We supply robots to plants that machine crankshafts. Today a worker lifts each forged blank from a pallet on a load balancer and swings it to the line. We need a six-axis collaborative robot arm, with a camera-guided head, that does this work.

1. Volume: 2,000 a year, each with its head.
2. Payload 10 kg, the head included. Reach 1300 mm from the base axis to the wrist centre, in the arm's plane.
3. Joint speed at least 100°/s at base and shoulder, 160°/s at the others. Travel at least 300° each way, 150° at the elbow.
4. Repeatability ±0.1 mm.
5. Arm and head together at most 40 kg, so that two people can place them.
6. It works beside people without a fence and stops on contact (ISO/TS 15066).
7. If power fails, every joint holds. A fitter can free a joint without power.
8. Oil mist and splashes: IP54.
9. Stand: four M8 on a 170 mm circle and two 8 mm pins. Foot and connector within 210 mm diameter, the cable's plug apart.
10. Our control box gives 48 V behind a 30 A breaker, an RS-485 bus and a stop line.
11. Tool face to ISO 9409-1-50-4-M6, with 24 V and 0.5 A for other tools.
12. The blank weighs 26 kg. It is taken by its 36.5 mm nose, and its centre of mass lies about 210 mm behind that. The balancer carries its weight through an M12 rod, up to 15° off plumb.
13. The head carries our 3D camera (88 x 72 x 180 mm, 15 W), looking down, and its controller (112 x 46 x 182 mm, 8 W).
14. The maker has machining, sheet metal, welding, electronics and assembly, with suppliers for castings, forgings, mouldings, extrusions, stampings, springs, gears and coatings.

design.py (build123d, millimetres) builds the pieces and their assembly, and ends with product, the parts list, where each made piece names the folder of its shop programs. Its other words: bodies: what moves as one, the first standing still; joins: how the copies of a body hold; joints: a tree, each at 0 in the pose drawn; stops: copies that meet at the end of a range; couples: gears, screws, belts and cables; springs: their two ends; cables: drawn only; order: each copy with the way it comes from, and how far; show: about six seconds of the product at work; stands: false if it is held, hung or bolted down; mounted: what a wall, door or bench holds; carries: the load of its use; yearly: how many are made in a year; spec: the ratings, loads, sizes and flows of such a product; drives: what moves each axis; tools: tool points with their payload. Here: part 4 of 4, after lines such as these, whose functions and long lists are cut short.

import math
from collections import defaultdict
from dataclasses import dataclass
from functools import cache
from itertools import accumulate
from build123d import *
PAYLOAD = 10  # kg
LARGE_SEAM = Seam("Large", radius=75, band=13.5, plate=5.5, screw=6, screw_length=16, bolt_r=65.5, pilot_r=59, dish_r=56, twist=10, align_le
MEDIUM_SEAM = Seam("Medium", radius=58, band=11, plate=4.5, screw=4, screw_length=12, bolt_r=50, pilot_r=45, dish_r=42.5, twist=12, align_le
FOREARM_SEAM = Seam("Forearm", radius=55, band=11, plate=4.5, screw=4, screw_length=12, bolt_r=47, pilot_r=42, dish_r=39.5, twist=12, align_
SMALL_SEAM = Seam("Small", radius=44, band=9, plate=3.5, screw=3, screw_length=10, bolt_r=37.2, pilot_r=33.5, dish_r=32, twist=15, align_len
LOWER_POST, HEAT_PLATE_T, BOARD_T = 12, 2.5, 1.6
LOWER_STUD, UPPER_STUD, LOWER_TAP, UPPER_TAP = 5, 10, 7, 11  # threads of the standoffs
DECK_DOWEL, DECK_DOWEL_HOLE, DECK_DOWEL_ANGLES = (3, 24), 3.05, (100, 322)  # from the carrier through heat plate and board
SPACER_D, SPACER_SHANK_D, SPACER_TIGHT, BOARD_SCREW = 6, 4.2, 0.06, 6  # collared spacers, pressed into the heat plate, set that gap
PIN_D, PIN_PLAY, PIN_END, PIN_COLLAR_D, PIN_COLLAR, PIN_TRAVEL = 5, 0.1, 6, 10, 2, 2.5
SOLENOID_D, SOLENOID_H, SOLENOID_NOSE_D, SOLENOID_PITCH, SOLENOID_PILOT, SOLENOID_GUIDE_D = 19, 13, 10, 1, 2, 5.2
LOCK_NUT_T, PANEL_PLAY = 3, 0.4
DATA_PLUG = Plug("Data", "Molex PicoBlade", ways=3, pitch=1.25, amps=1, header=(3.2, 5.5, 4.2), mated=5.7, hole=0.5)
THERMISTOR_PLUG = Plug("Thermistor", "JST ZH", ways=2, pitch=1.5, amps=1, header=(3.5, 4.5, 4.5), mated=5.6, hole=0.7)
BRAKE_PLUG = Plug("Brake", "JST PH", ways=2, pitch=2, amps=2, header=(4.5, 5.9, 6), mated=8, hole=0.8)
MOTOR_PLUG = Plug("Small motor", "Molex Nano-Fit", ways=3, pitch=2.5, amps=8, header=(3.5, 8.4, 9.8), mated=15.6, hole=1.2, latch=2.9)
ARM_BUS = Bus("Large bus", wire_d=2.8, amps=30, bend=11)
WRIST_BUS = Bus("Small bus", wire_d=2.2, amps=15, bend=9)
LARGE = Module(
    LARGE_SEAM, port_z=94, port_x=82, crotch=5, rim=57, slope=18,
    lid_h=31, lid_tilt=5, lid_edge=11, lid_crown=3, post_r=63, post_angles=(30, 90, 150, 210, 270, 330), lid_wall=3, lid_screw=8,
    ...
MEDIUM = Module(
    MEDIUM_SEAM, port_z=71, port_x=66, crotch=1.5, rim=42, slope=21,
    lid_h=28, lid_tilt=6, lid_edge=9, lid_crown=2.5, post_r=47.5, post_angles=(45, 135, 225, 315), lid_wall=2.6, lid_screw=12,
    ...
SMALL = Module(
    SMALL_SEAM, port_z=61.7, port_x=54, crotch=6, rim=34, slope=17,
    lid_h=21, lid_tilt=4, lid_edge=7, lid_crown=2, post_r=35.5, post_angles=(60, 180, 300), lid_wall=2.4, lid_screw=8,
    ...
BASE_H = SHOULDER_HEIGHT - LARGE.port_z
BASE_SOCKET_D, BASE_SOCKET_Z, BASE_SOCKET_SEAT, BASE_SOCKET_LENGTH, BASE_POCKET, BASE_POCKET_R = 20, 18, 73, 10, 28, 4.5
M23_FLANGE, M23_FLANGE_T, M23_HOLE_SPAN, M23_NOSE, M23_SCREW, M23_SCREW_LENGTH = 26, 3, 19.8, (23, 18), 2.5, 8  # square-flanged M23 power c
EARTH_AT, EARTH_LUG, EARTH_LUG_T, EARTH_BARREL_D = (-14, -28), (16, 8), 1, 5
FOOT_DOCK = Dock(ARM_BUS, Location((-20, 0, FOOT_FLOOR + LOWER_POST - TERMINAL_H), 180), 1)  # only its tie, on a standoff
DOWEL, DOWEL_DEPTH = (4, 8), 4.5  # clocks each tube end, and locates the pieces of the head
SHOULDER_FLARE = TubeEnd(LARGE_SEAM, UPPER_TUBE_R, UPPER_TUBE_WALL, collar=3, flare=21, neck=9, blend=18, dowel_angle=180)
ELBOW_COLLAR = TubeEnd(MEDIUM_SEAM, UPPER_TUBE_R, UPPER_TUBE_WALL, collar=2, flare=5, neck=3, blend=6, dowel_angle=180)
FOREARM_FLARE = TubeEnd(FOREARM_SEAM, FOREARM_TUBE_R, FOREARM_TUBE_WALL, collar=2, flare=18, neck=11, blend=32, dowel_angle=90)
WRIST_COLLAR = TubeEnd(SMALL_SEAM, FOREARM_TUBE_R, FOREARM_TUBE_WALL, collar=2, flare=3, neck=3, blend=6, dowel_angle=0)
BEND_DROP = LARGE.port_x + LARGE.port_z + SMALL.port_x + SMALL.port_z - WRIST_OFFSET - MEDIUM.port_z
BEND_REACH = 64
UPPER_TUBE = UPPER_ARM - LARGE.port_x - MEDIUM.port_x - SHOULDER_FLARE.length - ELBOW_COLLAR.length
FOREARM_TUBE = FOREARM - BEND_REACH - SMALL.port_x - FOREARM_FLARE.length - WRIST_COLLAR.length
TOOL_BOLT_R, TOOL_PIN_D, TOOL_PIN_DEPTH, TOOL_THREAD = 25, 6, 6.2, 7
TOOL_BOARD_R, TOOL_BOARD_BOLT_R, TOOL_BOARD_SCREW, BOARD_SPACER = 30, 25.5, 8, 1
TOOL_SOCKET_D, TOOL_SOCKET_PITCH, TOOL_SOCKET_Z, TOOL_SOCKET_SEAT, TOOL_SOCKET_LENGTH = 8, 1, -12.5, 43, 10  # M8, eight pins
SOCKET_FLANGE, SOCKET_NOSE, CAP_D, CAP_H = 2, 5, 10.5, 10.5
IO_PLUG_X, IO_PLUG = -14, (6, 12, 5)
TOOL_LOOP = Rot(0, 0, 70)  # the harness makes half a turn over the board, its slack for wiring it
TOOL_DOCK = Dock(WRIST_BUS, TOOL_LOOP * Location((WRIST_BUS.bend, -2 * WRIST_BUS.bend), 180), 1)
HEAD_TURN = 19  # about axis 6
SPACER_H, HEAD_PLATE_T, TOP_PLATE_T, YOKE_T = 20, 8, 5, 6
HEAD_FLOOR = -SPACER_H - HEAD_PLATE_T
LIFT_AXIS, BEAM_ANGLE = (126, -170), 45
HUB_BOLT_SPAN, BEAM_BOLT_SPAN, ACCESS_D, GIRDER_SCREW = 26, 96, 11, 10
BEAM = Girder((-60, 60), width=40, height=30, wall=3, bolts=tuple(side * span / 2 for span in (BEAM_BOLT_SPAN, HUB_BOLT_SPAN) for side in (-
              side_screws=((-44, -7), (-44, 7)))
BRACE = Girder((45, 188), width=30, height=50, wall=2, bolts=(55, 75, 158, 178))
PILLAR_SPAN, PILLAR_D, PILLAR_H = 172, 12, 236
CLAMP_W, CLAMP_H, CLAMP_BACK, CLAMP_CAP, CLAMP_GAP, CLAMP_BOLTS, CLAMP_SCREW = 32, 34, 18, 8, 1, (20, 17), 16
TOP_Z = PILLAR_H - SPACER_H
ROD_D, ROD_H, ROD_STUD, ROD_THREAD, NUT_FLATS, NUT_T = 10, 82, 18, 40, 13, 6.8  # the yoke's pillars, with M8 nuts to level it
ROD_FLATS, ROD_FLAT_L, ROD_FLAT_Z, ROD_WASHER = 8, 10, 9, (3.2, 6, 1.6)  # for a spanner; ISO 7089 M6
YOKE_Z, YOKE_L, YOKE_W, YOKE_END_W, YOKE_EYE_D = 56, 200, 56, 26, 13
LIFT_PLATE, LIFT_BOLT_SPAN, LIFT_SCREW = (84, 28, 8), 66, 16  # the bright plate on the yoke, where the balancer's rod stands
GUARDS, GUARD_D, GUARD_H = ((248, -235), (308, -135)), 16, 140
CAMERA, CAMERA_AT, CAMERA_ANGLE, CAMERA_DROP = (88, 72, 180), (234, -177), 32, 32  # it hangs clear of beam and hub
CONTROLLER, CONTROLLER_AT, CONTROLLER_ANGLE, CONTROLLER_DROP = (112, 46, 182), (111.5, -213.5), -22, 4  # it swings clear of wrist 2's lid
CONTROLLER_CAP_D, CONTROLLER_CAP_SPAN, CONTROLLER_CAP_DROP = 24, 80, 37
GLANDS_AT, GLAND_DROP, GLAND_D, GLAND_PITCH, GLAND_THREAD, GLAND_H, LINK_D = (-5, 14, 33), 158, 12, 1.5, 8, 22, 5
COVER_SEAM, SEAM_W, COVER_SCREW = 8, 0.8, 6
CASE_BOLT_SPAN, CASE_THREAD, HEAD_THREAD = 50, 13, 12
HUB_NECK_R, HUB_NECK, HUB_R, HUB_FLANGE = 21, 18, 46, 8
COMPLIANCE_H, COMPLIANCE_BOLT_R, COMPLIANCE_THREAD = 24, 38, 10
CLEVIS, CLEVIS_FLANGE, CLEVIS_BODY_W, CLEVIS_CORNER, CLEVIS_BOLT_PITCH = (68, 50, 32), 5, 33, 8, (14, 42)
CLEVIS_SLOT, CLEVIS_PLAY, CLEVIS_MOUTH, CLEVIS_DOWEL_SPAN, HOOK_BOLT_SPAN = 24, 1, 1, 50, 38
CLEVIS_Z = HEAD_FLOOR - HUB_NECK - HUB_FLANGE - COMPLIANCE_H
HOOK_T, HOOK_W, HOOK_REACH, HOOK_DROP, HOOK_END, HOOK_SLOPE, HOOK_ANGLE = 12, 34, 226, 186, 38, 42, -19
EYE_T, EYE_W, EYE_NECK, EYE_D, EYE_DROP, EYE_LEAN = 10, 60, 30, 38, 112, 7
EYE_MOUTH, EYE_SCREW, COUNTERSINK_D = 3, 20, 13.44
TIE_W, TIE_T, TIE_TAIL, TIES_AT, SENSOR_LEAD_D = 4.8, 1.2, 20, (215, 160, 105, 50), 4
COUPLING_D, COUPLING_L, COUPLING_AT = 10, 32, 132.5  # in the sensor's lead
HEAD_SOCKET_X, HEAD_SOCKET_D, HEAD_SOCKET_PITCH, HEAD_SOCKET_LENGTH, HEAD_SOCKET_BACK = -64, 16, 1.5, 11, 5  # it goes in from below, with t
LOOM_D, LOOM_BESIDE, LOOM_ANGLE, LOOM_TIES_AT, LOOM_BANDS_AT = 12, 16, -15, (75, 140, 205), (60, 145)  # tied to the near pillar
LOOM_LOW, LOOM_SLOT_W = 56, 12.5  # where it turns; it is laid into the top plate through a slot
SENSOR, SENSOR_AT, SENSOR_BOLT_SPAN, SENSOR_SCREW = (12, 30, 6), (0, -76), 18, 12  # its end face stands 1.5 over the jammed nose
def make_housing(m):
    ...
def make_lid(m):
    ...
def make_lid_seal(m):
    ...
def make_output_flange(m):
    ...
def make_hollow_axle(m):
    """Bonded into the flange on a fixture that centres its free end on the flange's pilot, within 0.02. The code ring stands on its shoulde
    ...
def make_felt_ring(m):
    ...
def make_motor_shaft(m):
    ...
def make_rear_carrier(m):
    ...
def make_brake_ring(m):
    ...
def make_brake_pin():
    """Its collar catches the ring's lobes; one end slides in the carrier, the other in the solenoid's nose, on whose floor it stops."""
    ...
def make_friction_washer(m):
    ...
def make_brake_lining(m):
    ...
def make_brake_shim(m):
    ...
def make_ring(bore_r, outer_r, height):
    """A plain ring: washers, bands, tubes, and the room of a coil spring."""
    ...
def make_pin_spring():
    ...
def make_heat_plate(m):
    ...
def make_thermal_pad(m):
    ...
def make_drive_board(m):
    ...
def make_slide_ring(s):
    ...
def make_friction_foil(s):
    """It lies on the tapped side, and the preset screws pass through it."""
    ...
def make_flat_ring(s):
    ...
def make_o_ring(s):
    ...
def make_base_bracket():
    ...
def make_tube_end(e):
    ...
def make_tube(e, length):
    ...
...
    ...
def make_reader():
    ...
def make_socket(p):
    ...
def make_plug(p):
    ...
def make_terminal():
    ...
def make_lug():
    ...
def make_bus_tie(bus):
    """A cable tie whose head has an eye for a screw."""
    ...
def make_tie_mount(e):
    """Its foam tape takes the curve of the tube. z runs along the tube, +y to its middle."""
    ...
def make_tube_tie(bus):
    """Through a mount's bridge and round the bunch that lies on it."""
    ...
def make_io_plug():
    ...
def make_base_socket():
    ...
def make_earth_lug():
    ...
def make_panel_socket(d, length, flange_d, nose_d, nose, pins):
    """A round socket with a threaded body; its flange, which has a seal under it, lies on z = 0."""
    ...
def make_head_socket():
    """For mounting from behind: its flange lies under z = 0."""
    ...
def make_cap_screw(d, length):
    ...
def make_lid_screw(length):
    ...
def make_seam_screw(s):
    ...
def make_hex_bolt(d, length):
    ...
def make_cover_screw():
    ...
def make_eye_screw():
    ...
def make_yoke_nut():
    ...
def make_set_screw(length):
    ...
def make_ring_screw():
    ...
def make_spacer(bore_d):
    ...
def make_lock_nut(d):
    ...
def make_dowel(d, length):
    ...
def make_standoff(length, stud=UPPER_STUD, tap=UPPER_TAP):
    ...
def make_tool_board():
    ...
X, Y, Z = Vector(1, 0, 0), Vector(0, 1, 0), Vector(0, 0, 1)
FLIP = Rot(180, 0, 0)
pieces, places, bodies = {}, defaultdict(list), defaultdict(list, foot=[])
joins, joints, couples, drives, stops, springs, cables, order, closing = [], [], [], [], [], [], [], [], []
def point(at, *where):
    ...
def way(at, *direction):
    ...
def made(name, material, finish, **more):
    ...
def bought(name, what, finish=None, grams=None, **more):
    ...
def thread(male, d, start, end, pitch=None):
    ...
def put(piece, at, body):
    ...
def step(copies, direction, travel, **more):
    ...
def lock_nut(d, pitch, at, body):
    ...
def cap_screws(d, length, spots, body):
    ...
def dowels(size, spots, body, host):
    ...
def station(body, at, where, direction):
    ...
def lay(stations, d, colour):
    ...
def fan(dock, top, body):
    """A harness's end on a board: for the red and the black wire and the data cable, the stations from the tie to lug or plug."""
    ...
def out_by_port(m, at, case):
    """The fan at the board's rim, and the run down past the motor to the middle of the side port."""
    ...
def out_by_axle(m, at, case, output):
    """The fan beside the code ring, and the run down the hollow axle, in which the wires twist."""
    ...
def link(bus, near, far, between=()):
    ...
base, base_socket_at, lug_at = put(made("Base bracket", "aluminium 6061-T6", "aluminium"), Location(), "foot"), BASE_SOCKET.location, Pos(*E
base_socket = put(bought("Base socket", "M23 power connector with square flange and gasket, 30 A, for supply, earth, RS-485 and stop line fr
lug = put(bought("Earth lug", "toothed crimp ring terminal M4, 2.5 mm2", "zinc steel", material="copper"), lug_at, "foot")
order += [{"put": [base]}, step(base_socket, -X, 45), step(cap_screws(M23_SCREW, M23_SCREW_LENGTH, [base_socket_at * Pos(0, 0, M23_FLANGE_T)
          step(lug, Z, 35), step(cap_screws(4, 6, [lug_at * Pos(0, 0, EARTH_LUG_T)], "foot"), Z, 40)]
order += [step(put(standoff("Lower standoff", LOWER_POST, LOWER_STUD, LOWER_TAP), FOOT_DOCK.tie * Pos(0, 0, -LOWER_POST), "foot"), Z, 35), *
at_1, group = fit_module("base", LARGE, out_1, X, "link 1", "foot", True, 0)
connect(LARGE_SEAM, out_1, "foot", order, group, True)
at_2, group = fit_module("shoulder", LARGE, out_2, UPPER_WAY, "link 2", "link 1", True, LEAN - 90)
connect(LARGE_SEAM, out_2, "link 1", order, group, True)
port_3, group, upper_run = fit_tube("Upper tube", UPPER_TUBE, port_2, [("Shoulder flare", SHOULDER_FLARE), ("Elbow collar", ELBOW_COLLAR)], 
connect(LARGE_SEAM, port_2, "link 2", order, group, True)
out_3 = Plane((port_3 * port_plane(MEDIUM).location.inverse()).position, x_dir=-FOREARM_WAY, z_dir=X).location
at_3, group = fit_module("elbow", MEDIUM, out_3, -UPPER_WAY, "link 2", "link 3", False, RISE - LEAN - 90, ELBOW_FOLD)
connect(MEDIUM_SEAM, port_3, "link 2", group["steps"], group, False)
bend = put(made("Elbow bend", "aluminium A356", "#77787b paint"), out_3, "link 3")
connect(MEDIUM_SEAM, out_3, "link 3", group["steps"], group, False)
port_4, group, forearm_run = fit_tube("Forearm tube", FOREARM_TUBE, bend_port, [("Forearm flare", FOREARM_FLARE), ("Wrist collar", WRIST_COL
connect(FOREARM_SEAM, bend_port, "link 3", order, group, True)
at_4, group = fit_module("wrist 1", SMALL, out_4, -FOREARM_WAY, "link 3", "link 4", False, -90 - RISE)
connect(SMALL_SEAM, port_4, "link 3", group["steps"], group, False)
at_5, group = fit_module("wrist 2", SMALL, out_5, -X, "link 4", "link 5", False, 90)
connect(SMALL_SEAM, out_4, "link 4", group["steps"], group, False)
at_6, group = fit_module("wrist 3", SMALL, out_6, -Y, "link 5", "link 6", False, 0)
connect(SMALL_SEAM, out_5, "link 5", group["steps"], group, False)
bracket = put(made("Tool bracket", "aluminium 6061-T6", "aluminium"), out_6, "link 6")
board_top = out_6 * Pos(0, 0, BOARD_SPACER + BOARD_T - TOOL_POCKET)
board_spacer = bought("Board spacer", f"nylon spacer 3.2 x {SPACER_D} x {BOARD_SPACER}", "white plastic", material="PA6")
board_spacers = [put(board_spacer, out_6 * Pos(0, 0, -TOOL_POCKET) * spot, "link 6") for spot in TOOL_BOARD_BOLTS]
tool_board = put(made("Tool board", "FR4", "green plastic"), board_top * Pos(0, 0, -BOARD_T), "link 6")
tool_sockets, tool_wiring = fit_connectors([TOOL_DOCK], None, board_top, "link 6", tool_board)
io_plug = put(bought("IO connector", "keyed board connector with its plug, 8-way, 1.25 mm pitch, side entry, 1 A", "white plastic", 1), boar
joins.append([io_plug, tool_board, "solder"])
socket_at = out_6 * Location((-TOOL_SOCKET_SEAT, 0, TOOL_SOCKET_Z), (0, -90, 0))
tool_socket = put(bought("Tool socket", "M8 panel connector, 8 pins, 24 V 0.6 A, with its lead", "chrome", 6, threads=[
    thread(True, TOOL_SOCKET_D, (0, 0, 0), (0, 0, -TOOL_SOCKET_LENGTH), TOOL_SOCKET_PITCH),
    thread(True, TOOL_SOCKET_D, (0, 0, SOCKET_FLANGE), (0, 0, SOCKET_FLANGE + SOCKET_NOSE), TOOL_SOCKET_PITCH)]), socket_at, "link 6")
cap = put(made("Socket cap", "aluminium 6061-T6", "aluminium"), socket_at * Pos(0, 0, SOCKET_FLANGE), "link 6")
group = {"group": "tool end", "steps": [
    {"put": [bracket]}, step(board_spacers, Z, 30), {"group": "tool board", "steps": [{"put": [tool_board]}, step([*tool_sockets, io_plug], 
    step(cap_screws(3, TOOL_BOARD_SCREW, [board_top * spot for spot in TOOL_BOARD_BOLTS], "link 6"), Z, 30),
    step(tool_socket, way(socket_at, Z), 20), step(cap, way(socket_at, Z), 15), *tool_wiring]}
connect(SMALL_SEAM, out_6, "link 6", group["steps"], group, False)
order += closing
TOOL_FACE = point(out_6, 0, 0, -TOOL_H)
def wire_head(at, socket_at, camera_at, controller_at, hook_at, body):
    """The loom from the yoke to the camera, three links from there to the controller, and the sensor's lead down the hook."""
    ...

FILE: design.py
def fit_head(at, body):
    def plate(name, where, finish="black paint", material="aluminium 6061-T6"):
        return put(made(name, material, finish), where, body)

    def z(height, spots, frame=at, turn=Location()):
        return [frame * Pos(0, 0, height) * spot * turn for spot in spots]

    def each(piece, spots):
        return [put(piece, spot, body) for spot in spots]

    def tapped(d, spots, depth, pitch=None):
        return [thread(False, d, spot.position, point(spot, 0, 0, -depth), pitch) for spot in spots]

    beam_at, lift, roof, guards = at * BEAM_PLACE, at * Location(LIFT_AXIS, HOOK_ANGLE), TOP_Z + TOP_PLATE_T, [Pos(spot) for spot in GUARDS]
    unit_z, half_dowel = CLEVIS_Z + COMPLIANCE_H, DOWEL[1] / 2

    feet, clamp_screw = z(-SPACER_H, PILLARS), bought("Clamp screw", f"ISO4762 M5x{CLAMP_SCREW}", "zinc steel")
    head_plate = plate("Head plate", at * Pos(0, 0, HEAD_FLOOR))
    frame = [
        {"put": [head_plate]}, step(dowels(DOWEL, z(HEAD_FLOOR - half_dowel, HUB_DOWELS, beam_at), body, head_plate), -Z, 10),  # a cupped punch leaves half of each standing
        step(dowels(DOWEL, z(-SPACER_H - half_dowel, SPACER_DOWELS), body, head_plate), Z, 10),
        step([plate("Pillar clamp", spot) for spot in feet], Z, 20), step([plate("Pillar", spot, "aluminium") for spot in feet], Z, 40),
        step(cap_screws(6, 20, z(HEAD_FLOOR, PILLARS + CLAMP_FEET, turn=FLIP), body), -Z, 30), step([plate("Clamp cap", spot) for spot in feet], way(at, -Y), 15),
        step(each(clamp_screw, [foot * Pos(0, -CLAMP_GAP / 2 - CLAMP_CAP) * spot for foot in feet for spot in CLAMP_SCREWS]), way(at, -Y), 25)]
    for name, g, place, bolts in zip(("Beam", "Brace"), (BEAM, BRACE), (BEAM_PLACE, BRACE_PLACE), GIRDER_BOLTS):
        frame += [step(plate(name, at * place * Pos(0, 0, g.height / 2 - SPACER_H), material="aluminium 6063-T6"), Z, 40),
                  step(cap_screws(6, GIRDER_SCREW, z(g.wall - SPACER_H, bolts), body), Z, 65)]
    cover_screw = bought("Cover screw", f"ISO7380 M4x{COVER_SCREW}", "zinc steel")
    frame.append(step(each(cover_screw, z(BEAM.height / 2 - SPACER_H, BEAM.side_holes, beam_at)), way(beam_at, -Y), 10))

    hub = plate("Hook hub", beam_at * Pos(0, 0, HEAD_FLOOR), "#c8383c paint")
    compliance = bought("Compliance unit", "overload compliance unit, 92 mm", "steel", 350,
                        threads=tapped(4, z(0, FLANGE_BOLTS, HUB_TURN) + z(-COMPLIANCE_H, CLEVIS_BOLTS, Location(), FLIP), COMPLIANCE_THREAD))
    unit = put(compliance, lift * Pos(0, 0, unit_z), body)
    swivel = [
        {"group": "hook hub", "steps": [
            {"put": [unit]}, step(dowels(DOWEL, z(unit_z - half_dowel, FLANGE_DOWELS, beam_at), body, unit), Z, 10),
            step(dowels(DOWEL, z(CLEVIS_Z - half_dowel, CLEVIS_DOWELS, lift), body, unit), -Z, 10), step(hub, Z, 20),
            step(cap_screws(4, 16, z(HEAD_FLOOR - HUB_NECK, FLANGE_BOLTS, beam_at), body), Z, 25)]},
        step("@hook hub", -Z, 20), step(cap_screws(6, 20, z(BEAM.wall - SPACER_H, HUB_BOLTS, beam_at), body), Z, 60)]

    camera_at, controller_at = at * Location((*CAMERA_AT, TOP_Z), CAMERA_ANGLE), at * Location((*CONTROLLER_AT, TOP_Z), CONTROLLER_ANGLE)
    bosses = tapped(6, GridLocations(CASE_BOLT_SPAN, 0, 2, 1), CASE_THREAD)
    camera = put(bought("Camera", "3D camera with pattern projector, 24 V 15 W", "#39424d paint", 600, threads=bosses + tapped(4, COVER_SCREWS, COVER_SCREW + 1)), camera_at, body)
    controller = put(bought("Vision controller", "vision controller, 24 V 8 W", "#b8354e paint", 650, threads=bosses + tapped(GLAND_D, GLANDS, GLAND_THREAD + 1, GLAND_PITCH)), controller_at, body)
    caps = each(bought("Controller cap", f"blanking cap {CONTROLLER_CAP_D} mm", "black rubber", material="rubber NBR"), z(0, CONTROLLER_CAPS, controller_at))
    glands = each(bought("Gland", f"GLAND M{GLAND_D}", "black plastic", material="PA6"), z(0, GLANDS, controller_at))
    top_plate = plate("Top plate", at * Pos(0, 0, TOP_Z))
    grommet = put(bought("Loom grommet", f"slit cable grommet for a {LOOM_D + 4} mm hole", "black rubber", material="rubber NBR"), at * Pos(LOOM_AT + Z * roof), body)
    joins.extend([[grommet, top_plate, "press"], *([cap, controller, "press"] for cap in caps)])
    optics = [
        {"group": "optics", "steps": [
            {"put": [top_plate]}, step(camera, -Z, 20), *[step(put(cover_screw, spot, body), way(spot, Z), 10) for spot in z(0, COVER_SCREWS, camera_at)],
            step([controller, *[plate("Guard post", spot, "aluminium") for spot in z(TOP_Z - GUARD_H, guards)]], -Z, 20),
            step(each(bought("Roof bolt", "ISO4017 M6x16", "zinc steel"), z(roof, CASE_BOLTS + guards)), Z, 25), step(caps + glands, way(controller_at, -Y), 12)]},
        step("@optics", Z, PILLAR_H + 10)]

    nut, yoke_z = bought("Yoke nut", "ISO4032 M8", "zinc steel"), roof + YOKE_Z
    socket_at = beam_at * Pos(HEAD_SOCKET_X, 0, yoke_z)
    socket = bought("Head socket", "M12 panel connector for rear mounting on an M16 body, 24 V 2 A and data for camera and controller", "chrome", 28,
                    threads=[thread(True, HEAD_SOCKET_D, (0, 0, 0), (0, 0, HEAD_SOCKET_LENGTH), HEAD_SOCKET_PITCH)])
    yoke = [
        step(each(bought("Yoke washer", "ISO7089 M6"), z(roof, PILLARS)), Z, 10),  # the top plate is masked from its coat there, on both faces
        step([plate("Yoke pillar", spot, "blackened steel", "alloy steel 42CrMo4") for spot in z(roof + ROD_WASHER[2], PILLARS)], Z, 25), step(each(nut, z(yoke_z - NUT_T, PILLARS)), Z, 45),
        step(plate("Yoke", beam_at * Pos(0, 0, yoke_z)), Z, 35), step(each(nut, z(yoke_z + YOKE_T, PILLARS)), Z, 30),
        step(plate("Lift plate", beam_at * Pos(0, 0, yoke_z + YOKE_T), "aluminium"), Z, 30),
        step(each(bought("Lift screw", f"ISO4762 M5x{LIFT_SCREW}", "zinc steel"), z(yoke_z + YOKE_T + LIFT_PLATE[2], LIFT_BOLTS, beam_at)), Z, 25),
        step(put(socket, socket_at, body), -Z, 25), step(lock_nut(HEAD_SOCKET_D, HEAD_SOCKET_PITCH, socket_at * Pos(0, 0, YOKE_T + LOCK_NUT_T), body), Z, 25),
        {"put": [grommet], "in_place": "opened"}]

    hook_at = lift * Pos(0, HOOK_T / 2, CLEVIS_Z + CLEVIS_SLOT - CLEVIS[2]) * Rot(90, 0, 0)
    eye_at = hook_at * EYE_PLANE.location
    clevis, hook = plate("Clevis", lift * Pos(0, 0, CLEVIS_Z)), plate("Hook", hook_at, material="aluminium 7075-T6")
    sensor = bought("Part sensor", "flat inductive proximity sensor, range 3 mm, 24 V 0.3 W", "steel", 10)
    coupling = put(bought("Lead coupling", "M8 in-line plug and socket, three pins", "chrome", 8), hook_at * on_shank(COUPLING_AT) * Pos((HOOK_T + COUPLING_D) / 2, 0), body)
    tie, loom_tie, band, link_tie = (bought(name, f"cable tie {TIE_W} x {length}", "white plastic", material="PA6", flexible=True)
                                     for name, length in (("Cable tie", 120), ("Loom tie", 100), ("Loom band", 80), ("Link tie", 80)))
    ties = each(tie, [hook_at * on_shank(up) for up in TIES_AT])
    loom_ties = each(loom_tie, [at * PILLARS[0] * Location((0, 0, height), LOOM_ANGLE + 90) for height in LOOM_TIES_AT])
    wire_head(at, socket_at, camera_at, controller_at, hook_at, body)
    wrap = put(bought("Loom wrap", f"spiral cable wrap {LOOM_D} mm", "black plastic", material="HDPE", flexible=True), at * Plane(LOOM_AT + Z * LOOM_LOW, LOOM_SPAN, Z).location, body)
    bands = each(band, [at * Location(LOOM_AT + LOOM_SPAN + Z * height, turn) for height, turn in zip(LOOM_BANDS_AT, (-110, 100))])
    joins.extend([*([copy, hook, "tie"] for copy in ties), *([copy, "Pillar-1", "tie"] for copy in loom_ties), *([copy, wrap, "tie"] for copy in loom_ties + bands)])
    tackle = [
        step(clevis, -Z, 20), step(cap_screws(4, 12, z(CLEVIS_Z - CLEVIS_FLANGE, CLEVIS_BOLTS, lift, FLIP), body), -Z, 50), step(hook, -Z, 30),
        step(cap_screws(6, 20, z(HOOK_T, GridLocations(HOOK_BOLT_SPAN, 0, 2, 1), hook_at * Pos(0, -CLEVIS_SLOT / 2)), body), way(hook_at, Z), 45),
        step(plate("Eye plate", eye_at, "blackened steel", "wear steel 450 HB"), way(eye_at, Z), 10),
        step(each(bought("Eye screw", f"ISO10642 M6x{EYE_SCREW}"), z(EYE_T, EYE_BOLTS, eye_at)), way(eye_at, Z), 25),
        step(put(sensor, eye_at * Pos(*SENSOR_AT, EYE_T), body), way(eye_at, Z), 10), step(cap_screws(3, SENSOR_SCREW, z(EYE_T + SENSOR[2], SENSOR_BOLTS, eye_at), body), way(eye_at, Z), 15),
        step(coupling, way(hook_at, Z), 15), {"put": [wrap], "in_place": "wound"}, {"put": ties + loom_ties + bands + each(link_tie, [controller_at * LINK_TIE]), "in_place": "tied"}]

    spacer = plate("Tool spacer", at, "aluminium")
    dowel = put(bought("Tool dowel", f"ISO2338 {TOOL_PIN_D}x12"), at * Pos(0, TOOL_BOLT_R, -TOOL_PIN_DEPTH), body)
    joins.append([dowel, spacer, "press"])
    return [step(dowel, -Z, 15), step(spacer, -Z, 20), {"group": "head", "steps": frame + swivel + optics + yoke + tackle}, step("@head", -Z, 60),
            step(cap_screws(6, 35, z(HEAD_FLOOR, TOOL_BOLTS, turn=FLIP), body), -Z, 45)]


order += fit_head(Location(tuple(TOOL_FACE), HEAD_TURN), "link 6")

# Rails, all from the control box through the base socket:
#   48 V, 7 A typical. Mains, a 30 A breaker and the brake resistor are in the box, which shares those 30 A out among the axes:
#     shoulder and elbow at rated torque and full speed take 28.5 A together, the three wrists 10.5 A (14.7 A at their peak).
#     Red and black fine-stranded wire from board to board, on ring lugs and 50 A pillars: 2.5 mm2 up to the elbow; behind a 15 A fuse on its board, 1.5 mm2.
#     Each harness is tied just before its lugs, and at both ends of a tube.
#   12 V, 0.6 A: a step-down converter on each drive board, for gate drivers and brake. 3.3 V, 0.15 A: a second one from it, for controller, bus and encoders.
#   24 V, 0.6 A: a step-down converter on the tool board, for the tool socket, through the grey lead.
#   Earth: the green lead from the socket to a lug in the foot.
# Each motor: three half bridges on its own board, by the yellow, green and blue lead (30, 20 or 8 A peak; 36 V of back EMF at full speed),
#   on the same lugs and pillars; at the wrists on an 8 A plug.
# Its thermistor: an input of that board, by the two brown leads.
# Each brake: a low-side switch with a diode on the same board, by the two orange leads: 0.5 A to pull in, chopped to a half to hold.
# Both encoder readers are soldered to that board.
# The white cable holds the RS-485 pair and the stop line, which enables every 12 V converter. The stop button is on the pendant (stop category 1):
#   the box has the motors brake the arm, and after half a second at most its safety relay cuts the 48 V and the stop line, so gates and solenoids are dead
#   and every brake pin springs up, even while a falling joint feeds the 48 V. If the power fails, the pins catch from full speed.
# Camera, vision controller and part sensor have 24 V, 1 A of their own, from the socket on the yoke; its lead comes down beside the balancer.
foot_fan = [[tied, ("foot", Vector(BASE_SOCKET_LENGTH - BASE_SOCKET_SEAT, tied[1].Y, tied[1].Z), -X)] for tied, *_ in fan(FOOT_DOCK, Location(), "foot")]
bend_run = [station("link 3", out_3, (-BEND_REACH, 0, -BEND_DROP), -X)]
tool_loop = board_top * TOOL_LOOP * Pos(WRIST_BUS.bend, -WRIST_BUS.bend, WRIST_BUS.level)
tool_run = [station("link 6", tool_loop * Rot(0, 0, turn), (WRIST_BUS.bend, 0, 0), Y) for turn in (0, 90)]
link(ARM_BUS, out_by_axle(LARGE, at_1, "link 1", "foot"), (foot_fan, [station("foot", Location(), (0, 0, BASE_H + 2), Z)]))
link(ARM_BUS, out_by_port(LARGE, at_1, "link 1"), out_by_axle(LARGE, at_2, "link 2", "link 1"))
link(ARM_BUS, out_by_port(LARGE, at_2, "link 2"), out_by_port(MEDIUM, at_3, "link 2"), upper_run)
link(WRIST_BUS, out_by_axle(MEDIUM, at_3, "link 2", "link 3"), out_by_port(SMALL, at_4, "link 3"), bend_run + forearm_run)
link(WRIST_BUS, out_by_axle(SMALL, at_4, "link 3", "link 4"), out_by_port(SMALL, at_5, "link 4"))
link(WRIST_BUS, out_by_axle(SMALL, at_5, "link 4", "link 5"), out_by_port(SMALL, at_6, "link 5"))
link(WRIST_BUS, out_by_axle(SMALL, at_6, "link 5", "link 6"), (fan(TOOL_DOCK, board_top, "link 6"), tool_run))
lay([station("foot", base_socket_at, (-5, -3, -BASE_SOCKET_LENGTH), -Z), station("foot", lug_at, (-EARTH_LUG[0], 0, (EARTH_BARREL_D + EARTH_LUG_T) / 2), X)], ARM_BUS.wire_d, "green")
lay([station("link 6", socket_at, (0, 0, -TOOL_SOCKET_LENGTH), -Z), station("link 6", board_top, (IO_PLUG_X - IO_PLUG[0] / 2, 0, IO_PLUG[2] / 2), X)], 3, "grey")

if __name__ == "__main__":
    assembly = Compound(children=[
        *[at * make_base_bracket() for at in places["Base bracket"]],  # Base bracket
        *[at * make_base_socket() for at in places["Base socket"]],  # Base socket
        *[at * make_earth_lug() for at in places["Earth lug"]],  # Earth lug
        *[at * make_housing(LARGE) for at in places["Large housing"]],  # Large housing
        *[at * make_lid(LARGE) for at in places["Large lid"]],  # Large lid
        *[at * make_lid_seal(LARGE) for at in places["Large lid seal"]],  # Large lid seal
        *[at * make_output_flange(LARGE) for at in places["Large output flange"]],  # Large output flange
        *[at * make_hollow_axle(LARGE) for at in places["Large hollow axle"]],  # Large hollow axle
        *[at * make_felt_ring(LARGE) for at in places["Large felt ring"]],  # Large felt ring
        *[at * make_motor_shaft(LARGE) for at in places["Large motor shaft"]],  # Large motor shaft
        *[at * make_rear_carrier(LARGE) for at in places["Large rear carrier"]],  # Large rear carrier
        *[at * make_brake_ring(LARGE) for at in places["Large brake ring"]],  # Large brake ring
        *[at * make_heat_plate(LARGE) for at in places["Large heat plate"]],  # Large heat plate
        *[at * make_thermal_pad(LARGE) for at in places["Large thermal pad"]],  # Large thermal pad
        *[at * make_drive_board(LARGE) for at in places["Large drive board"]],  # Large drive board
        *[at * make_flexspline(LARGE) for at in places["Large flexspline"]],  # Large flexspline
        *[at * make_outer_race(LARGE) for at in places["Large outer race"]],  # Large outer race
        *[at * make_rollers(LARGE) for at in places["Large rollers"]],  # Large rollers
        *[at * make_inner_race(LARGE) for at in places["Large inner race"]],  # Large inner race
        *[at * make_circular_spline(LARGE) for at in places["Large circular spline"]],  # Large circular spline
        *[at * make_wave_generator(LARGE) for at in places["Large wave generator"]],  # Large wave generator
        *[at * make_key(LARGE) for at in places["Large key"]],  # Large key
        *[at * make_stator(LARGE) for at in places["Large stator"]],  # Large stator
        *[at * make_rotor(LARGE) for at in places["Large rotor"]],  # Large rotor
        *[at * make_circlip(LARGE) for at in places["Large circlip"]],  # Large circlip
        *[at * make_encoder_disc(LARGE) for at in places["Large encoder disc"]],  # Large encoder disc
        *[at * make_encoder_ring(LARGE) for at in places["Large encoder ring"]],  # Large encoder ring
        *[at * make_lead_sleeve(LARGE) for at in places["Large lead sleeve"]],  # Large lead sleeve
        *[at * make_shaft_seal(LARGE) for at in places["Large shaft seal"]],  # Large shaft seal
        *[at * make_output_seal(LARGE) for at in places["Large output seal"]],  # Large output seal
        *[at * make_preload_spring(LARGE) for at in places["Large preload spring"]],  # Large preload spring
        *[at * make_friction_washer(LARGE) for at in places["Large friction washer"]],  # Large friction washer
        *[at * make_brake_lining(LARGE) for at in places["Large brake lining"]],  # Large brake lining
        *[at * make_brake_spring(LARGE) for at in places["Large brake spring"]],  # Large brake spring
        *[at * make_brake_shim(LARGE) for at in places["Large brake shim"]],  # Large brake shim
        *[at * make_bearing_inner(LARGE) for at in places["Large bearing inner ring"]],  # Large bearing inner ring
        *[at * make_bearing_outer(LARGE) for at in places["Large bearing outer ring"]],  # Large bearing outer ring
        *[at * make_bore_retainer(LARGE) for at in places["Large bore retainer"]],  # Large bore retainer
        *[at * make_shaft_retainer(LARGE) for at in places["Large shaft retainer"]],  # Large shaft retainer
        *[at * make_chafe_bush(LARGE) for at in places["Large chafe bush"]],  # Large chafe bush
        *[at * make_reader() for at in places["Large magnetic reader"]],  # Large magnetic reader
        *[at * make_housing(MEDIUM) for at in places["Medium housing"]],  # Medium housing
        *[at * make_lid(MEDIUM) for at in places["Medium lid"]],  # Medium lid
        *[at * make_lid_seal(MEDIUM) for at in places["Medium lid seal"]],  # Medium lid seal
        *[at * make_output_flange(MEDIUM) for at in places["Medium output flange"]],  # Medium output flange
        *[at * make_hollow_axle(MEDIUM) for at in places["Medium hollow axle"]],  # Medium hollow axle
        *[at * make_felt_ring(MEDIUM) for at in places["Medium felt ring"]],  # Medium felt ring
        *[at * make_motor_shaft(MEDIUM) for at in places["Medium motor shaft"]],  # Medium motor shaft
        *[at * make_rear_carrier(MEDIUM) for at in places["Medium rear carrier"]],  # Medium rear carrier
        *[at * make_brake_ring(MEDIUM) for at in places["Medium brake ring"]],  # Medium brake ring
        *[at * make_heat_plate(MEDIUM) for at in places["Medium heat plate"]],  # Medium heat plate
        *[at * make_thermal_pad(MEDIUM) for at in places["Medium thermal pad"]],  # Medium thermal pad
        *[at * make_drive_board(MEDIUM) for at in places["Medium drive board"]],  # Medium drive board
        *[at * make_flexspline(MEDIUM) for at in places["Medium flexspline"]],  # Medium flexspline
        *[at * make_outer_race(MEDIUM) for at in places["Medium outer race"]],  # Medium outer race
        *[at * make_rollers(MEDIUM) for at in places["Medium rollers"]],  # Medium rollers
        *[at * make_inner_race(MEDIUM) for at in places["Medium inner race"]],  # Medium inner race
        *[at * make_circular_spline(MEDIUM) for at in places["Medium circular spline"]],  # Medium circular spline
        *[at * make_wave_generator(MEDIUM) for at in places["Medium wave generator"]],  # Medium wave generator
        *[at * make_key(MEDIUM) for at in places["Medium key"]],  # Medium key
        *[at * make_stator(MEDIUM) for at in places["Medium stator"]],  # Medium stator
        *[at * make_rotor(MEDIUM) for at in places["Medium rotor"]],  # Medium rotor
        *[at * make_circlip(MEDIUM) for at in places["Medium circlip"]],  # Medium circlip
        *[at * make_encoder_disc(MEDIUM) for at in places["Medium encoder disc"]],  # Medium encoder disc
        *[at * make_encoder_ring(MEDIUM) for at in places["Medium encoder ring"]],  # Medium encoder ring
        *[at * make_lead_sleeve(MEDIUM) for at in places["Medium lead sleeve"]],  # Medium lead sleeve
        *[at * make_shaft_seal(MEDIUM) for at in places["Medium shaft seal"]],  # Medium shaft seal
        *[at * make_output_seal(MEDIUM) for at in places["Medium output seal"]],  # Medium output seal
        *[at * make_preload_spring(MEDIUM) for at in places["Medium preload spring"]],  # Medium preload spring
        *[at * make_friction_washer(MEDIUM) for at in places["Medium friction washer"]],  # Medium friction washer
        *[at * make_brake_lining(MEDIUM) for at in places["Medium brake lining"]],  # Medium brake lining
        *[at * make_brake_spring(MEDIUM) for at in places["Medium brake spring"]],  # Medium brake spring
        *[at * make_brake_shim(MEDIUM) for at in places["Medium brake shim"]],  # Medium brake shim
        *[at * make_bearing_inner(MEDIUM) for at in places["Medium bearing inner ring"]],  # Medium bearing inner ring
        *[at * make_bearing_outer(MEDIUM) for at in places["Medium bearing outer ring"]],  # Medium bearing outer ring
        *[at * make_bore_retainer(MEDIUM) for at in places["Medium bore retainer"]],  # Medium bore retainer
        *[at * make_shaft_retainer(MEDIUM) for at in places["Medium shaft retainer"]],  # Medium shaft retainer
        *[at * make_chafe_bush(MEDIUM) for at in places["Medium chafe bush"]],  # Medium chafe bush
        *[at * make_reader() for at in places["Medium magnetic reader"]],  # Medium magnetic reader
        *[at * make_housing(SMALL) for at in places["Small housing"]],  # Small housing
        *[at * make_lid(SMALL) for at in places["Small lid"]],  # Small lid
        *[at * make_lid_seal(SMALL) for at in places["Small lid seal"]],  # Small lid seal
        *[at * make_output_flange(SMALL) for at in places["Small output flange"]],  # Small output flange
        *[at * make_hollow_axle(SMALL) for at in places["Small hollow axle"]],  # Small hollow axle
        *[at * make_felt_ring(SMALL) for at in places["Small felt ring"]],  # Small felt ring
        *[at * make_motor_shaft(SMALL) for at in places["Small motor shaft"]],  # Small motor shaft
        *[at * make_rear_carrier(SMALL) for at in places["Small rear carrier"]],  # Small rear carrier
        *[at * make_brake_ring(SMALL) for at in places["Small brake ring"]],  # Small brake ring
        *[at * make_heat_plate(SMALL) for at in places["Small heat plate"]],  # Small heat plate
        *[at * make_thermal_pad(SMALL) for at in places["Small thermal pad"]],  # Small thermal pad
        *[at * make_drive_board(SMALL) for at in places["Small drive board"]],  # Small drive board
        *[at * make_flexspline(SMALL) for at in places["Small flexspline"]],  # Small flexspline
        *[at * make_outer_race(SMALL) for at in places["Small outer race"]],  # Small outer race
        *[at * make_rollers(SMALL) for at in places["Small rollers"]],  # Small rollers
        *[at * make_inner_race(SMALL) for at in places["Small inner race"]],  # Small inner race
        *[at * make_circular_spline(SMALL) for at in places["Small circular spline"]],  # Small circular spline
        *[at * make_wave_generator(SMALL) for at in places["Small wave generator"]],  # Small wave generator
        *[at * make_key(SMALL) for at in places["Small key"]],  # Small key
        *[at * make_stator(SMALL) for at in places["Small stator"]],  # Small stator
        *[at * make_rotor(SMALL) for at in places["Small rotor"]],  # Small rotor
        *[at * make_circlip(SMALL) for at in places["Small circlip"]],  # Small circlip
        *[at * make_encoder_disc(SMALL) for at in places["Small encoder disc"]],  # Small encoder disc
        *[at * make_encoder_ring(SMALL) for at in places["Small encoder ring"]],  # Small encoder ring
        *[at * make_lead_sleeve(SMALL) for at in places["Small lead sleeve"]],  # Small lead sleeve
        *[at * make_shaft_seal(SMALL) for at in places["Small shaft seal"]],  # Small shaft seal
        *[at * make_output_seal(SMALL) for at in places["Small output seal"]],  # Small output seal
        *[at * make_preload_spring(SMALL) for at in places["Small preload spring"]],  # Small preload spring
        *[at * make_friction_washer(SMALL) for at in places["Small friction washer"]],  # Small friction washer
        *[at * make_brake_lining(SMALL) for at in places["Small brake lining"]],  # Small brake lining
        *[at * make_brake_spring(SMALL) for at in places["Small brake spring"]],  # Small brake spring
        *[at * make_brake_shim(SMALL) for at in places["Small brake shim"]],  # Small brake shim
        *[at * make_bearing_inner(SMALL) for at in places["Small bearing inner ring"]],  # Small bearing inner ring
        *[at * make_bearing_outer(SMALL) for at in places["Small bearing outer ring"]],  # Small bearing outer ring
        *[at * make_bore_retainer(SMALL) for at in places["Small bore retainer"]],  # Small bore retainer
        *[at * make_shaft_retainer(SMALL) for at in places["Small shaft retainer"]],  # Small shaft retainer
        *[at * make_chafe_bush(SMALL) for at in places["Small chafe bush"]],  # Small chafe bush
        *[at * make_reader() for at in places["Small magnetic reader"]],  # Small magnetic reader
        *[at * make_terminal() for at in places["Terminal pillar"]],  # Terminal pillar
        *[at * make_lug() for at in places["Wire lug"]],  # Wire lug
        *[at * make_bus_tie(ARM_BUS) for at in places["Large bus tie"]],  # Large bus tie
        *[at * make_bus_tie(WRIST_BUS) for at in places["Small bus tie"]],  # Small bus tie
        *[at * make_tie_mount(SHOULDER_FLARE) for at in places["Upper tube mount"]],  # Upper tube mount
        *[at * make_tube_tie(ARM_BUS) for at in places["Upper tube tie"]],  # Upper tube tie
        *[at * make_tie_mount(FOREARM_FLARE) for at in places["Forearm tube mount"]],  # Forearm tube mount
        *[at * make_tube_tie(WRIST_BUS) for at in places["Forearm tube tie"]],  # Forearm tube tie
        *[at * make_socket(MOTOR_PLUG) for at in places["Small motor socket"]],  # Small motor socket
        *[at * make_plug(MOTOR_PLUG) for at in places["Small motor plug"]],  # Small motor plug
        *[at * make_socket(BRAKE_PLUG) for at in places["Brake socket"]],  # Brake socket
        *[at * make_plug(BRAKE_PLUG) for at in places["Brake plug"]],  # Brake plug
        *[at * make_socket(DATA_PLUG) for at in places["Data socket"]],  # Data socket

        *[at * make_plug(DATA_PLUG) for at in places["Data plug"]],  # Data plug
        *[at * make_socket(THERMISTOR_PLUG) for at in places["Thermistor socket"]],  # Thermistor socket
        *[at * make_plug(THERMISTOR_PLUG) for at in places["Thermistor plug"]],  # Thermistor plug
        *[at * make_brake_pin() for at in places["Brake pin"]],  # Brake pin
        *[at * make_solenoid() for at in places["Brake solenoid"]],  # Brake solenoid
        *[at * make_plunger() for at in places["Brake plunger"]],  # Brake plunger
        *[at * make_lock_nut(SOLENOID_NOSE_D) for at in places["Lock nut M10"]],  # Lock nut M10
        *[at * make_pin_spring() for at in places["Pin spring"]],  # Pin spring
        *[at * make_e_clip() for at in places["Pin clip"]],  # Pin clip
        *[at * make_reader() for at in places["Optical reader"]],  # Optical reader
        *[at * make_slide_ring(LARGE_SEAM) for at in places["Large slide ring"]],  # Large slide ring
        *[at * make_flat_ring(LARGE_SEAM) for at in places["Large flat ring"]],  # Large flat ring
        *[at * make_o_ring(LARGE_SEAM) for at in places["Large O-ring"]],  # Large O-ring
        *[at * make_friction_foil(LARGE_SEAM) for at in places["Large friction foil"]],  # Large friction foil
        *[at * make_slide_ring(MEDIUM_SEAM) for at in places["Medium slide ring"]],  # Medium slide ring
        *[at * make_flat_ring(MEDIUM_SEAM) for at in places["Medium flat ring"]],  # Medium flat ring
        *[at * make_o_ring(MEDIUM_SEAM) for at in places["Medium O-ring"]],  # Medium O-ring
        *[at * make_friction_foil(MEDIUM_SEAM) for at in places["Medium friction foil"]],  # Medium friction foil
        *[at * make_slide_ring(FOREARM_SEAM) for at in places["Forearm slide ring"]],  # Forearm slide ring
        *[at * make_flat_ring(FOREARM_SEAM) for at in places["Forearm flat ring"]],  # Forearm flat ring
        *[at * make_o_ring(FOREARM_SEAM) for at in places["Forearm O-ring"]],  # Forearm O-ring
        *[at * make_friction_foil(FOREARM_SEAM) for at in places["Forearm friction foil"]],  # Forearm friction foil
        *[at * make_slide_ring(SMALL_SEAM) for at in places["Small slide ring"]],  # Small slide ring
        *[at * make_flat_ring(SMALL_SEAM) for at in places["Small flat ring"]],  # Small flat ring
        *[at * make_o_ring(SMALL_SEAM) for at in places["Small O-ring"]],  # Small O-ring
        *[at * make_friction_foil(SMALL_SEAM) for at in places["Small friction foil"]],  # Small friction foil
        *[at * make_tube_end(SHOULDER_FLARE) for at in places["Shoulder flare"]],  # Shoulder flare
        *[at * make_tube_end(ELBOW_COLLAR) for at in places["Elbow collar"]],  # Elbow collar
        *[at * make_tube_end(FOREARM_FLARE) for at in places["Forearm flare"]],  # Forearm flare
        *[at * make_tube_end(WRIST_COLLAR) for at in places["Wrist collar"]],  # Wrist collar
        *[at * make_tube(SHOULDER_FLARE, UPPER_TUBE) for at in places["Upper tube"]],  # Upper tube
        *[at * make_tube(FOREARM_FLARE, FOREARM_TUBE) for at in places["Forearm tube"]],  # Forearm tube
        *[at * make_elbow_bend() for at in places["Elbow bend"]],  # Elbow bend
        *[at * make_tool_bracket() for at in places["Tool bracket"]],  # Tool bracket
        *[at * make_tool_board() for at in places["Tool board"]],  # Tool board
        *[at * make_ring(1.6, SPACER_D / 2, BOARD_SPACER) for at in places["Board spacer"]],  # Board spacer
        *[at * make_socket_cap() for at in places["Socket cap"]],  # Socket cap
        *[at * make_io_plug() for at in places["IO connector"]],  # IO connector
        *[at * make_panel_socket(TOOL_SOCKET_D, TOOL_SOCKET_LENGTH, TOOL_SOCKET_D + 3, TOOL_SOCKET_D, SOCKET_NOSE, 8) for at in places["Tool socket"]],  # Tool socket
        *[at * make_tool_spacer() for at in places["Tool spacer"]],  # Tool spacer
        *[at * make_head_plate() for at in places["Head plate"]],  # Head plate
        *[at * make_girder(BEAM) for at in places["Beam"]],  # Beam
        *[at * make_girder(BRACE) for at in places["Brace"]],  # Brace
        *[at * make_pillar_clamp() for at in places["Pillar clamp"]],  # Pillar clamp
        *[at * make_clamp_cap() for at in places["Clamp cap"]],  # Clamp cap
        *[at * make_cap_screw(5, CLAMP_SCREW) for at in places["Clamp screw"]],  # Clamp screw
        *[at * make_top_plate() for at in places["Top plate"]],  # Top plate
        *[at * make_yoke() for at in places["Yoke"]],  # Yoke
        *[at * make_hook_hub() for at in places["Hook hub"]],  # Hook hub
        *[at * make_compliance_unit() for at in places["Compliance unit"]],  # Compliance unit
        *[at * make_clevis() for at in places["Clevis"]],  # Clevis
        *[at * make_hook() for at in places["Hook"]],  # Hook
        *[at * make_eye_plate() for at in places["Eye plate"]],  # Eye plate
        *[at * make_eye_screw() for at in places["Eye screw"]],  # Eye screw
        *[at * make_dowel(TOOL_PIN_D, 12) for at in places["Tool dowel"]],  # Tool dowel
        *[at * make_dowel(*DECK_DOWEL) for at in places["Dowel 3x24"]],  # Dowel 3x24
        *[at * make_dowel(*DOWEL) for at in places["Dowel 4x8"]],  # Dowel 4x8
        *[at * make_pillar(PILLAR_D, PILLAR_H, True) for at in places["Pillar"]],  # Pillar
        *[at * make_yoke_pillar() for at in places["Yoke pillar"]],  # Yoke pillar
        *[at * make_yoke_nut() for at in places["Yoke nut"]],  # Yoke nut
        *[at * make_ring(*ROD_WASHER) for at in places["Yoke washer"]],  # Yoke washer
        *[at * make_lift_plate() for at in places["Lift plate"]],  # Lift plate
        *[at * make_cap_screw(5, LIFT_SCREW) for at in places["Lift screw"]],  # Lift screw
        *[at * make_hex_bolt(6, 16) for at in places["Roof bolt"]],  # Roof bolt
        *[at * make_pillar(GUARD_D, GUARD_H, False) for at in places["Guard post"]],  # Guard post
        *[at * make_camera() for at in places["Camera"]],  # Camera
        *[at * make_vision_controller() for at in places["Vision controller"]],  # Vision controller
        *[at * make_controller_cap() for at in places["Controller cap"]],  # Controller cap
        *[at * make_gland() for at in places["Gland"]],  # Gland
        *[at * make_cover_screw() for at in places["Cover screw"]],  # Cover screw
        *[at * make_loom_grommet() for at in places["Loom grommet"]],  # Loom grommet
        *[at * make_part_sensor() for at in places["Part sensor"]],  # Part sensor
        *[at * make_head_socket() for at in places["Head socket"]],  # Head socket
        *[at * make_lock_nut(HEAD_SOCKET_D) for at in places["Lock nut M16"]],  # Lock nut M16
        *[at * make_cable_tie() for at in places["Cable tie"]],  # Cable tie
        *[at * make_loom_tie() for at in places["Loom tie"]],  # Loom tie
        *[at * make_loom_band() for at in places["Loom band"]],  # Loom band
        *[at * make_link_tie() for at in places["Link tie"]],  # Link tie
        *[at * make_loom_wrap() for at in places["Loom wrap"]],  # Loom wrap
        *[at * make_lead_coupling() for at in places["Lead coupling"]],  # Lead coupling
        *[at * make_seam_screw(LARGE_SEAM) for at in places["Connection screw M6"]],  # Connection screw M6
        *[at * make_seam_screw(MEDIUM_SEAM) for at in places["Connection screw M4"]],  # Connection screw M4
        *[at * make_seam_screw(SMALL_SEAM) for at in places["Connection screw M3"]],  # Connection screw M3
        *[at * make_set_screw(LARGE_SEAM.align_length) for at in places["Alignment screw M3x20"]],  # Alignment screw M3x20
        *[at * make_set_screw(MEDIUM_SEAM.align_length) for at in places["Alignment screw M3x16"]],  # Alignment screw M3x16
        *[at * make_set_screw(SMALL_SEAM.align_length) for at in places["Alignment screw M3x12"]],  # Alignment screw M3x12
        *[at * make_ring_screw() for at in places["Ring screw"]],  # Ring screw
        *[at * make_cap_screw(M23_SCREW, M23_SCREW_LENGTH) for at in places["Cap screw M2.5x8"]],  # Cap screw M2.5x8
        *[at * make_cap_screw(3, 8) for at in places["Cap screw M3x8"]],  # Cap screw M3x8
        *[at * make_cap_screw(3, 12) for at in places["Cap screw M3x12"]],  # Cap screw M3x12
        *[at * make_cap_screw(3, 25) for at in places["Cap screw M3x25"]],  # Cap screw M3x25
        *[at * make_cap_screw(4, 6) for at in places["Cap screw M4x6"]],  # Cap screw M4x6
        *[at * make_cap_screw(4, 12) for at in places["Cap screw M4x12"]],  # Cap screw M4x12
        *[at * make_cap_screw(4, 16) for at in places["Cap screw M4x16"]],  # Cap screw M4x16
        *[at * make_cap_screw(4, 30) for at in places["Cap screw M4x30"]],  # Cap screw M4x30
        *[at * make_cap_screw(5, 16) for at in places["Cap screw M5x16"]],  # Cap screw M5x16
        *[at * make_cap_screw(5, 35) for at in places["Cap screw M5x35"]],  # Cap screw M5x35
        *[at * make_cap_screw(6, 10) for at in places["Cap screw M6x10"]],  # Cap screw M6x10
        *[at * make_cap_screw(6, 20) for at in places["Cap screw M6x20"]],  # Cap screw M6x20
        *[at * make_cap_screw(6, 35) for at in places["Cap screw M6x35"]],  # Cap screw M6x35
        *[at * make_lid_screw(8) for at in places["Lid screw M3x8"]],  # Lid screw M3x8
        *[at * make_lid_screw(12) for at in places["Lid screw M3x12"]],  # Lid screw M3x12
        *[at * make_standoff(LOWER_POST, LOWER_STUD, LOWER_TAP) for at in places["Lower standoff"]],  # Lower standoff
        *[at * make_spacer(3.2) for at in places["Plain spacer"]],  # Plain spacer
        *[at * make_spacer(3) for at in places["Tapped spacer"]],  # Tapped spacer
        *[at * make_lid_screw(BOARD_SCREW) for at in places["Board screw"]],  # Board screw
        *[at * make_standoff(16) for at in places["Lid standoff 16"]],  # Lid standoff 16
        *[at * make_standoff(17) for at in places["Lid standoff 17"]],  # Lid standoff 17
        *[at * make_standoff(19) for at in places["Lid standoff 19"]],  # Lid standoff 19
        *[at * make_standoff(24) for at in places["Lid standoff 24"]],  # Lid standoff 24
        *[at * make_standoff(28) for at in places["Lid standoff 28"]],  # Lid standoff 28
        *[at * make_standoff(33) for at in places["Lid standoff 33"]],  # Lid standoff 33
        *[at * make_standoff(38) for at in places["Lid standoff 38"]],  # Lid standoff 38
    ])

product = {
    "name": "Six-axis collaborative robot arm, 10 kg, with camera and hook head",
    "yearly": 2000,
    "pieces": pieces,
    "bodies": bodies,
    "joins": joins,
    "joints": joints,
    "couples": couples,
    "drives": drives,
    "stops": stops,
    "springs": springs,
    # The rated payload includes the head. With its centre at the balancer's axis and the arm stretched out, shoulder and elbow bear about 271 and 136 N m, inside their ratings,
    # and 59 and 14 N m are left up to their peaks for speeding up. Here the whole payload stands on top of the head
    "tools": [{"on": bracket, "at": TOOL_FACE, "payload_kg": PAYLOAD}],
    "carries": [{"on": [bracket], "newtons": round(9.81 * PAYLOAD)}],
    "cables": cables,
    "order": order,
    "show": [
        {"move": {f"{drive['joint']} brake": PIN_TRAVEL for drive in drives}, "seconds": 0.3},
        {"move": {"base": -50, "shoulder": -35, "elbow": 15, "wrist 1": 20, "wrist 3": -20}, "seconds": 1.5},
        {"move": {"base": -60, "wrist 2": 12, "wrist 3": -60}, "seconds": 0.7},
        {"move": {"shoulder": -5, "elbow": 30, "wrist 1": -25, "wrist 2": 0}, "seconds": 1},
        {"move": {"base": 70, "shoulder": -40, "elbow": 45, "wrist 1": -5, "wrist 3": -150}, "seconds": 1.8},
        {"move": {"base": 0, "shoulder": 0, "elbow": 0, "wrist 1": 0, "wrist 3": 0}, "seconds": 1.4},
    ],
    "stands": False,
    "mounted": [base],
    "spec": {"grams": 29500 + 4600, "volts": 48, "watts": 350, "ip": 54, "mates": [[base, "PCD 170"], [bracket, "PCD 50"]]},  # the head's 4.6 kg is an estimate
}
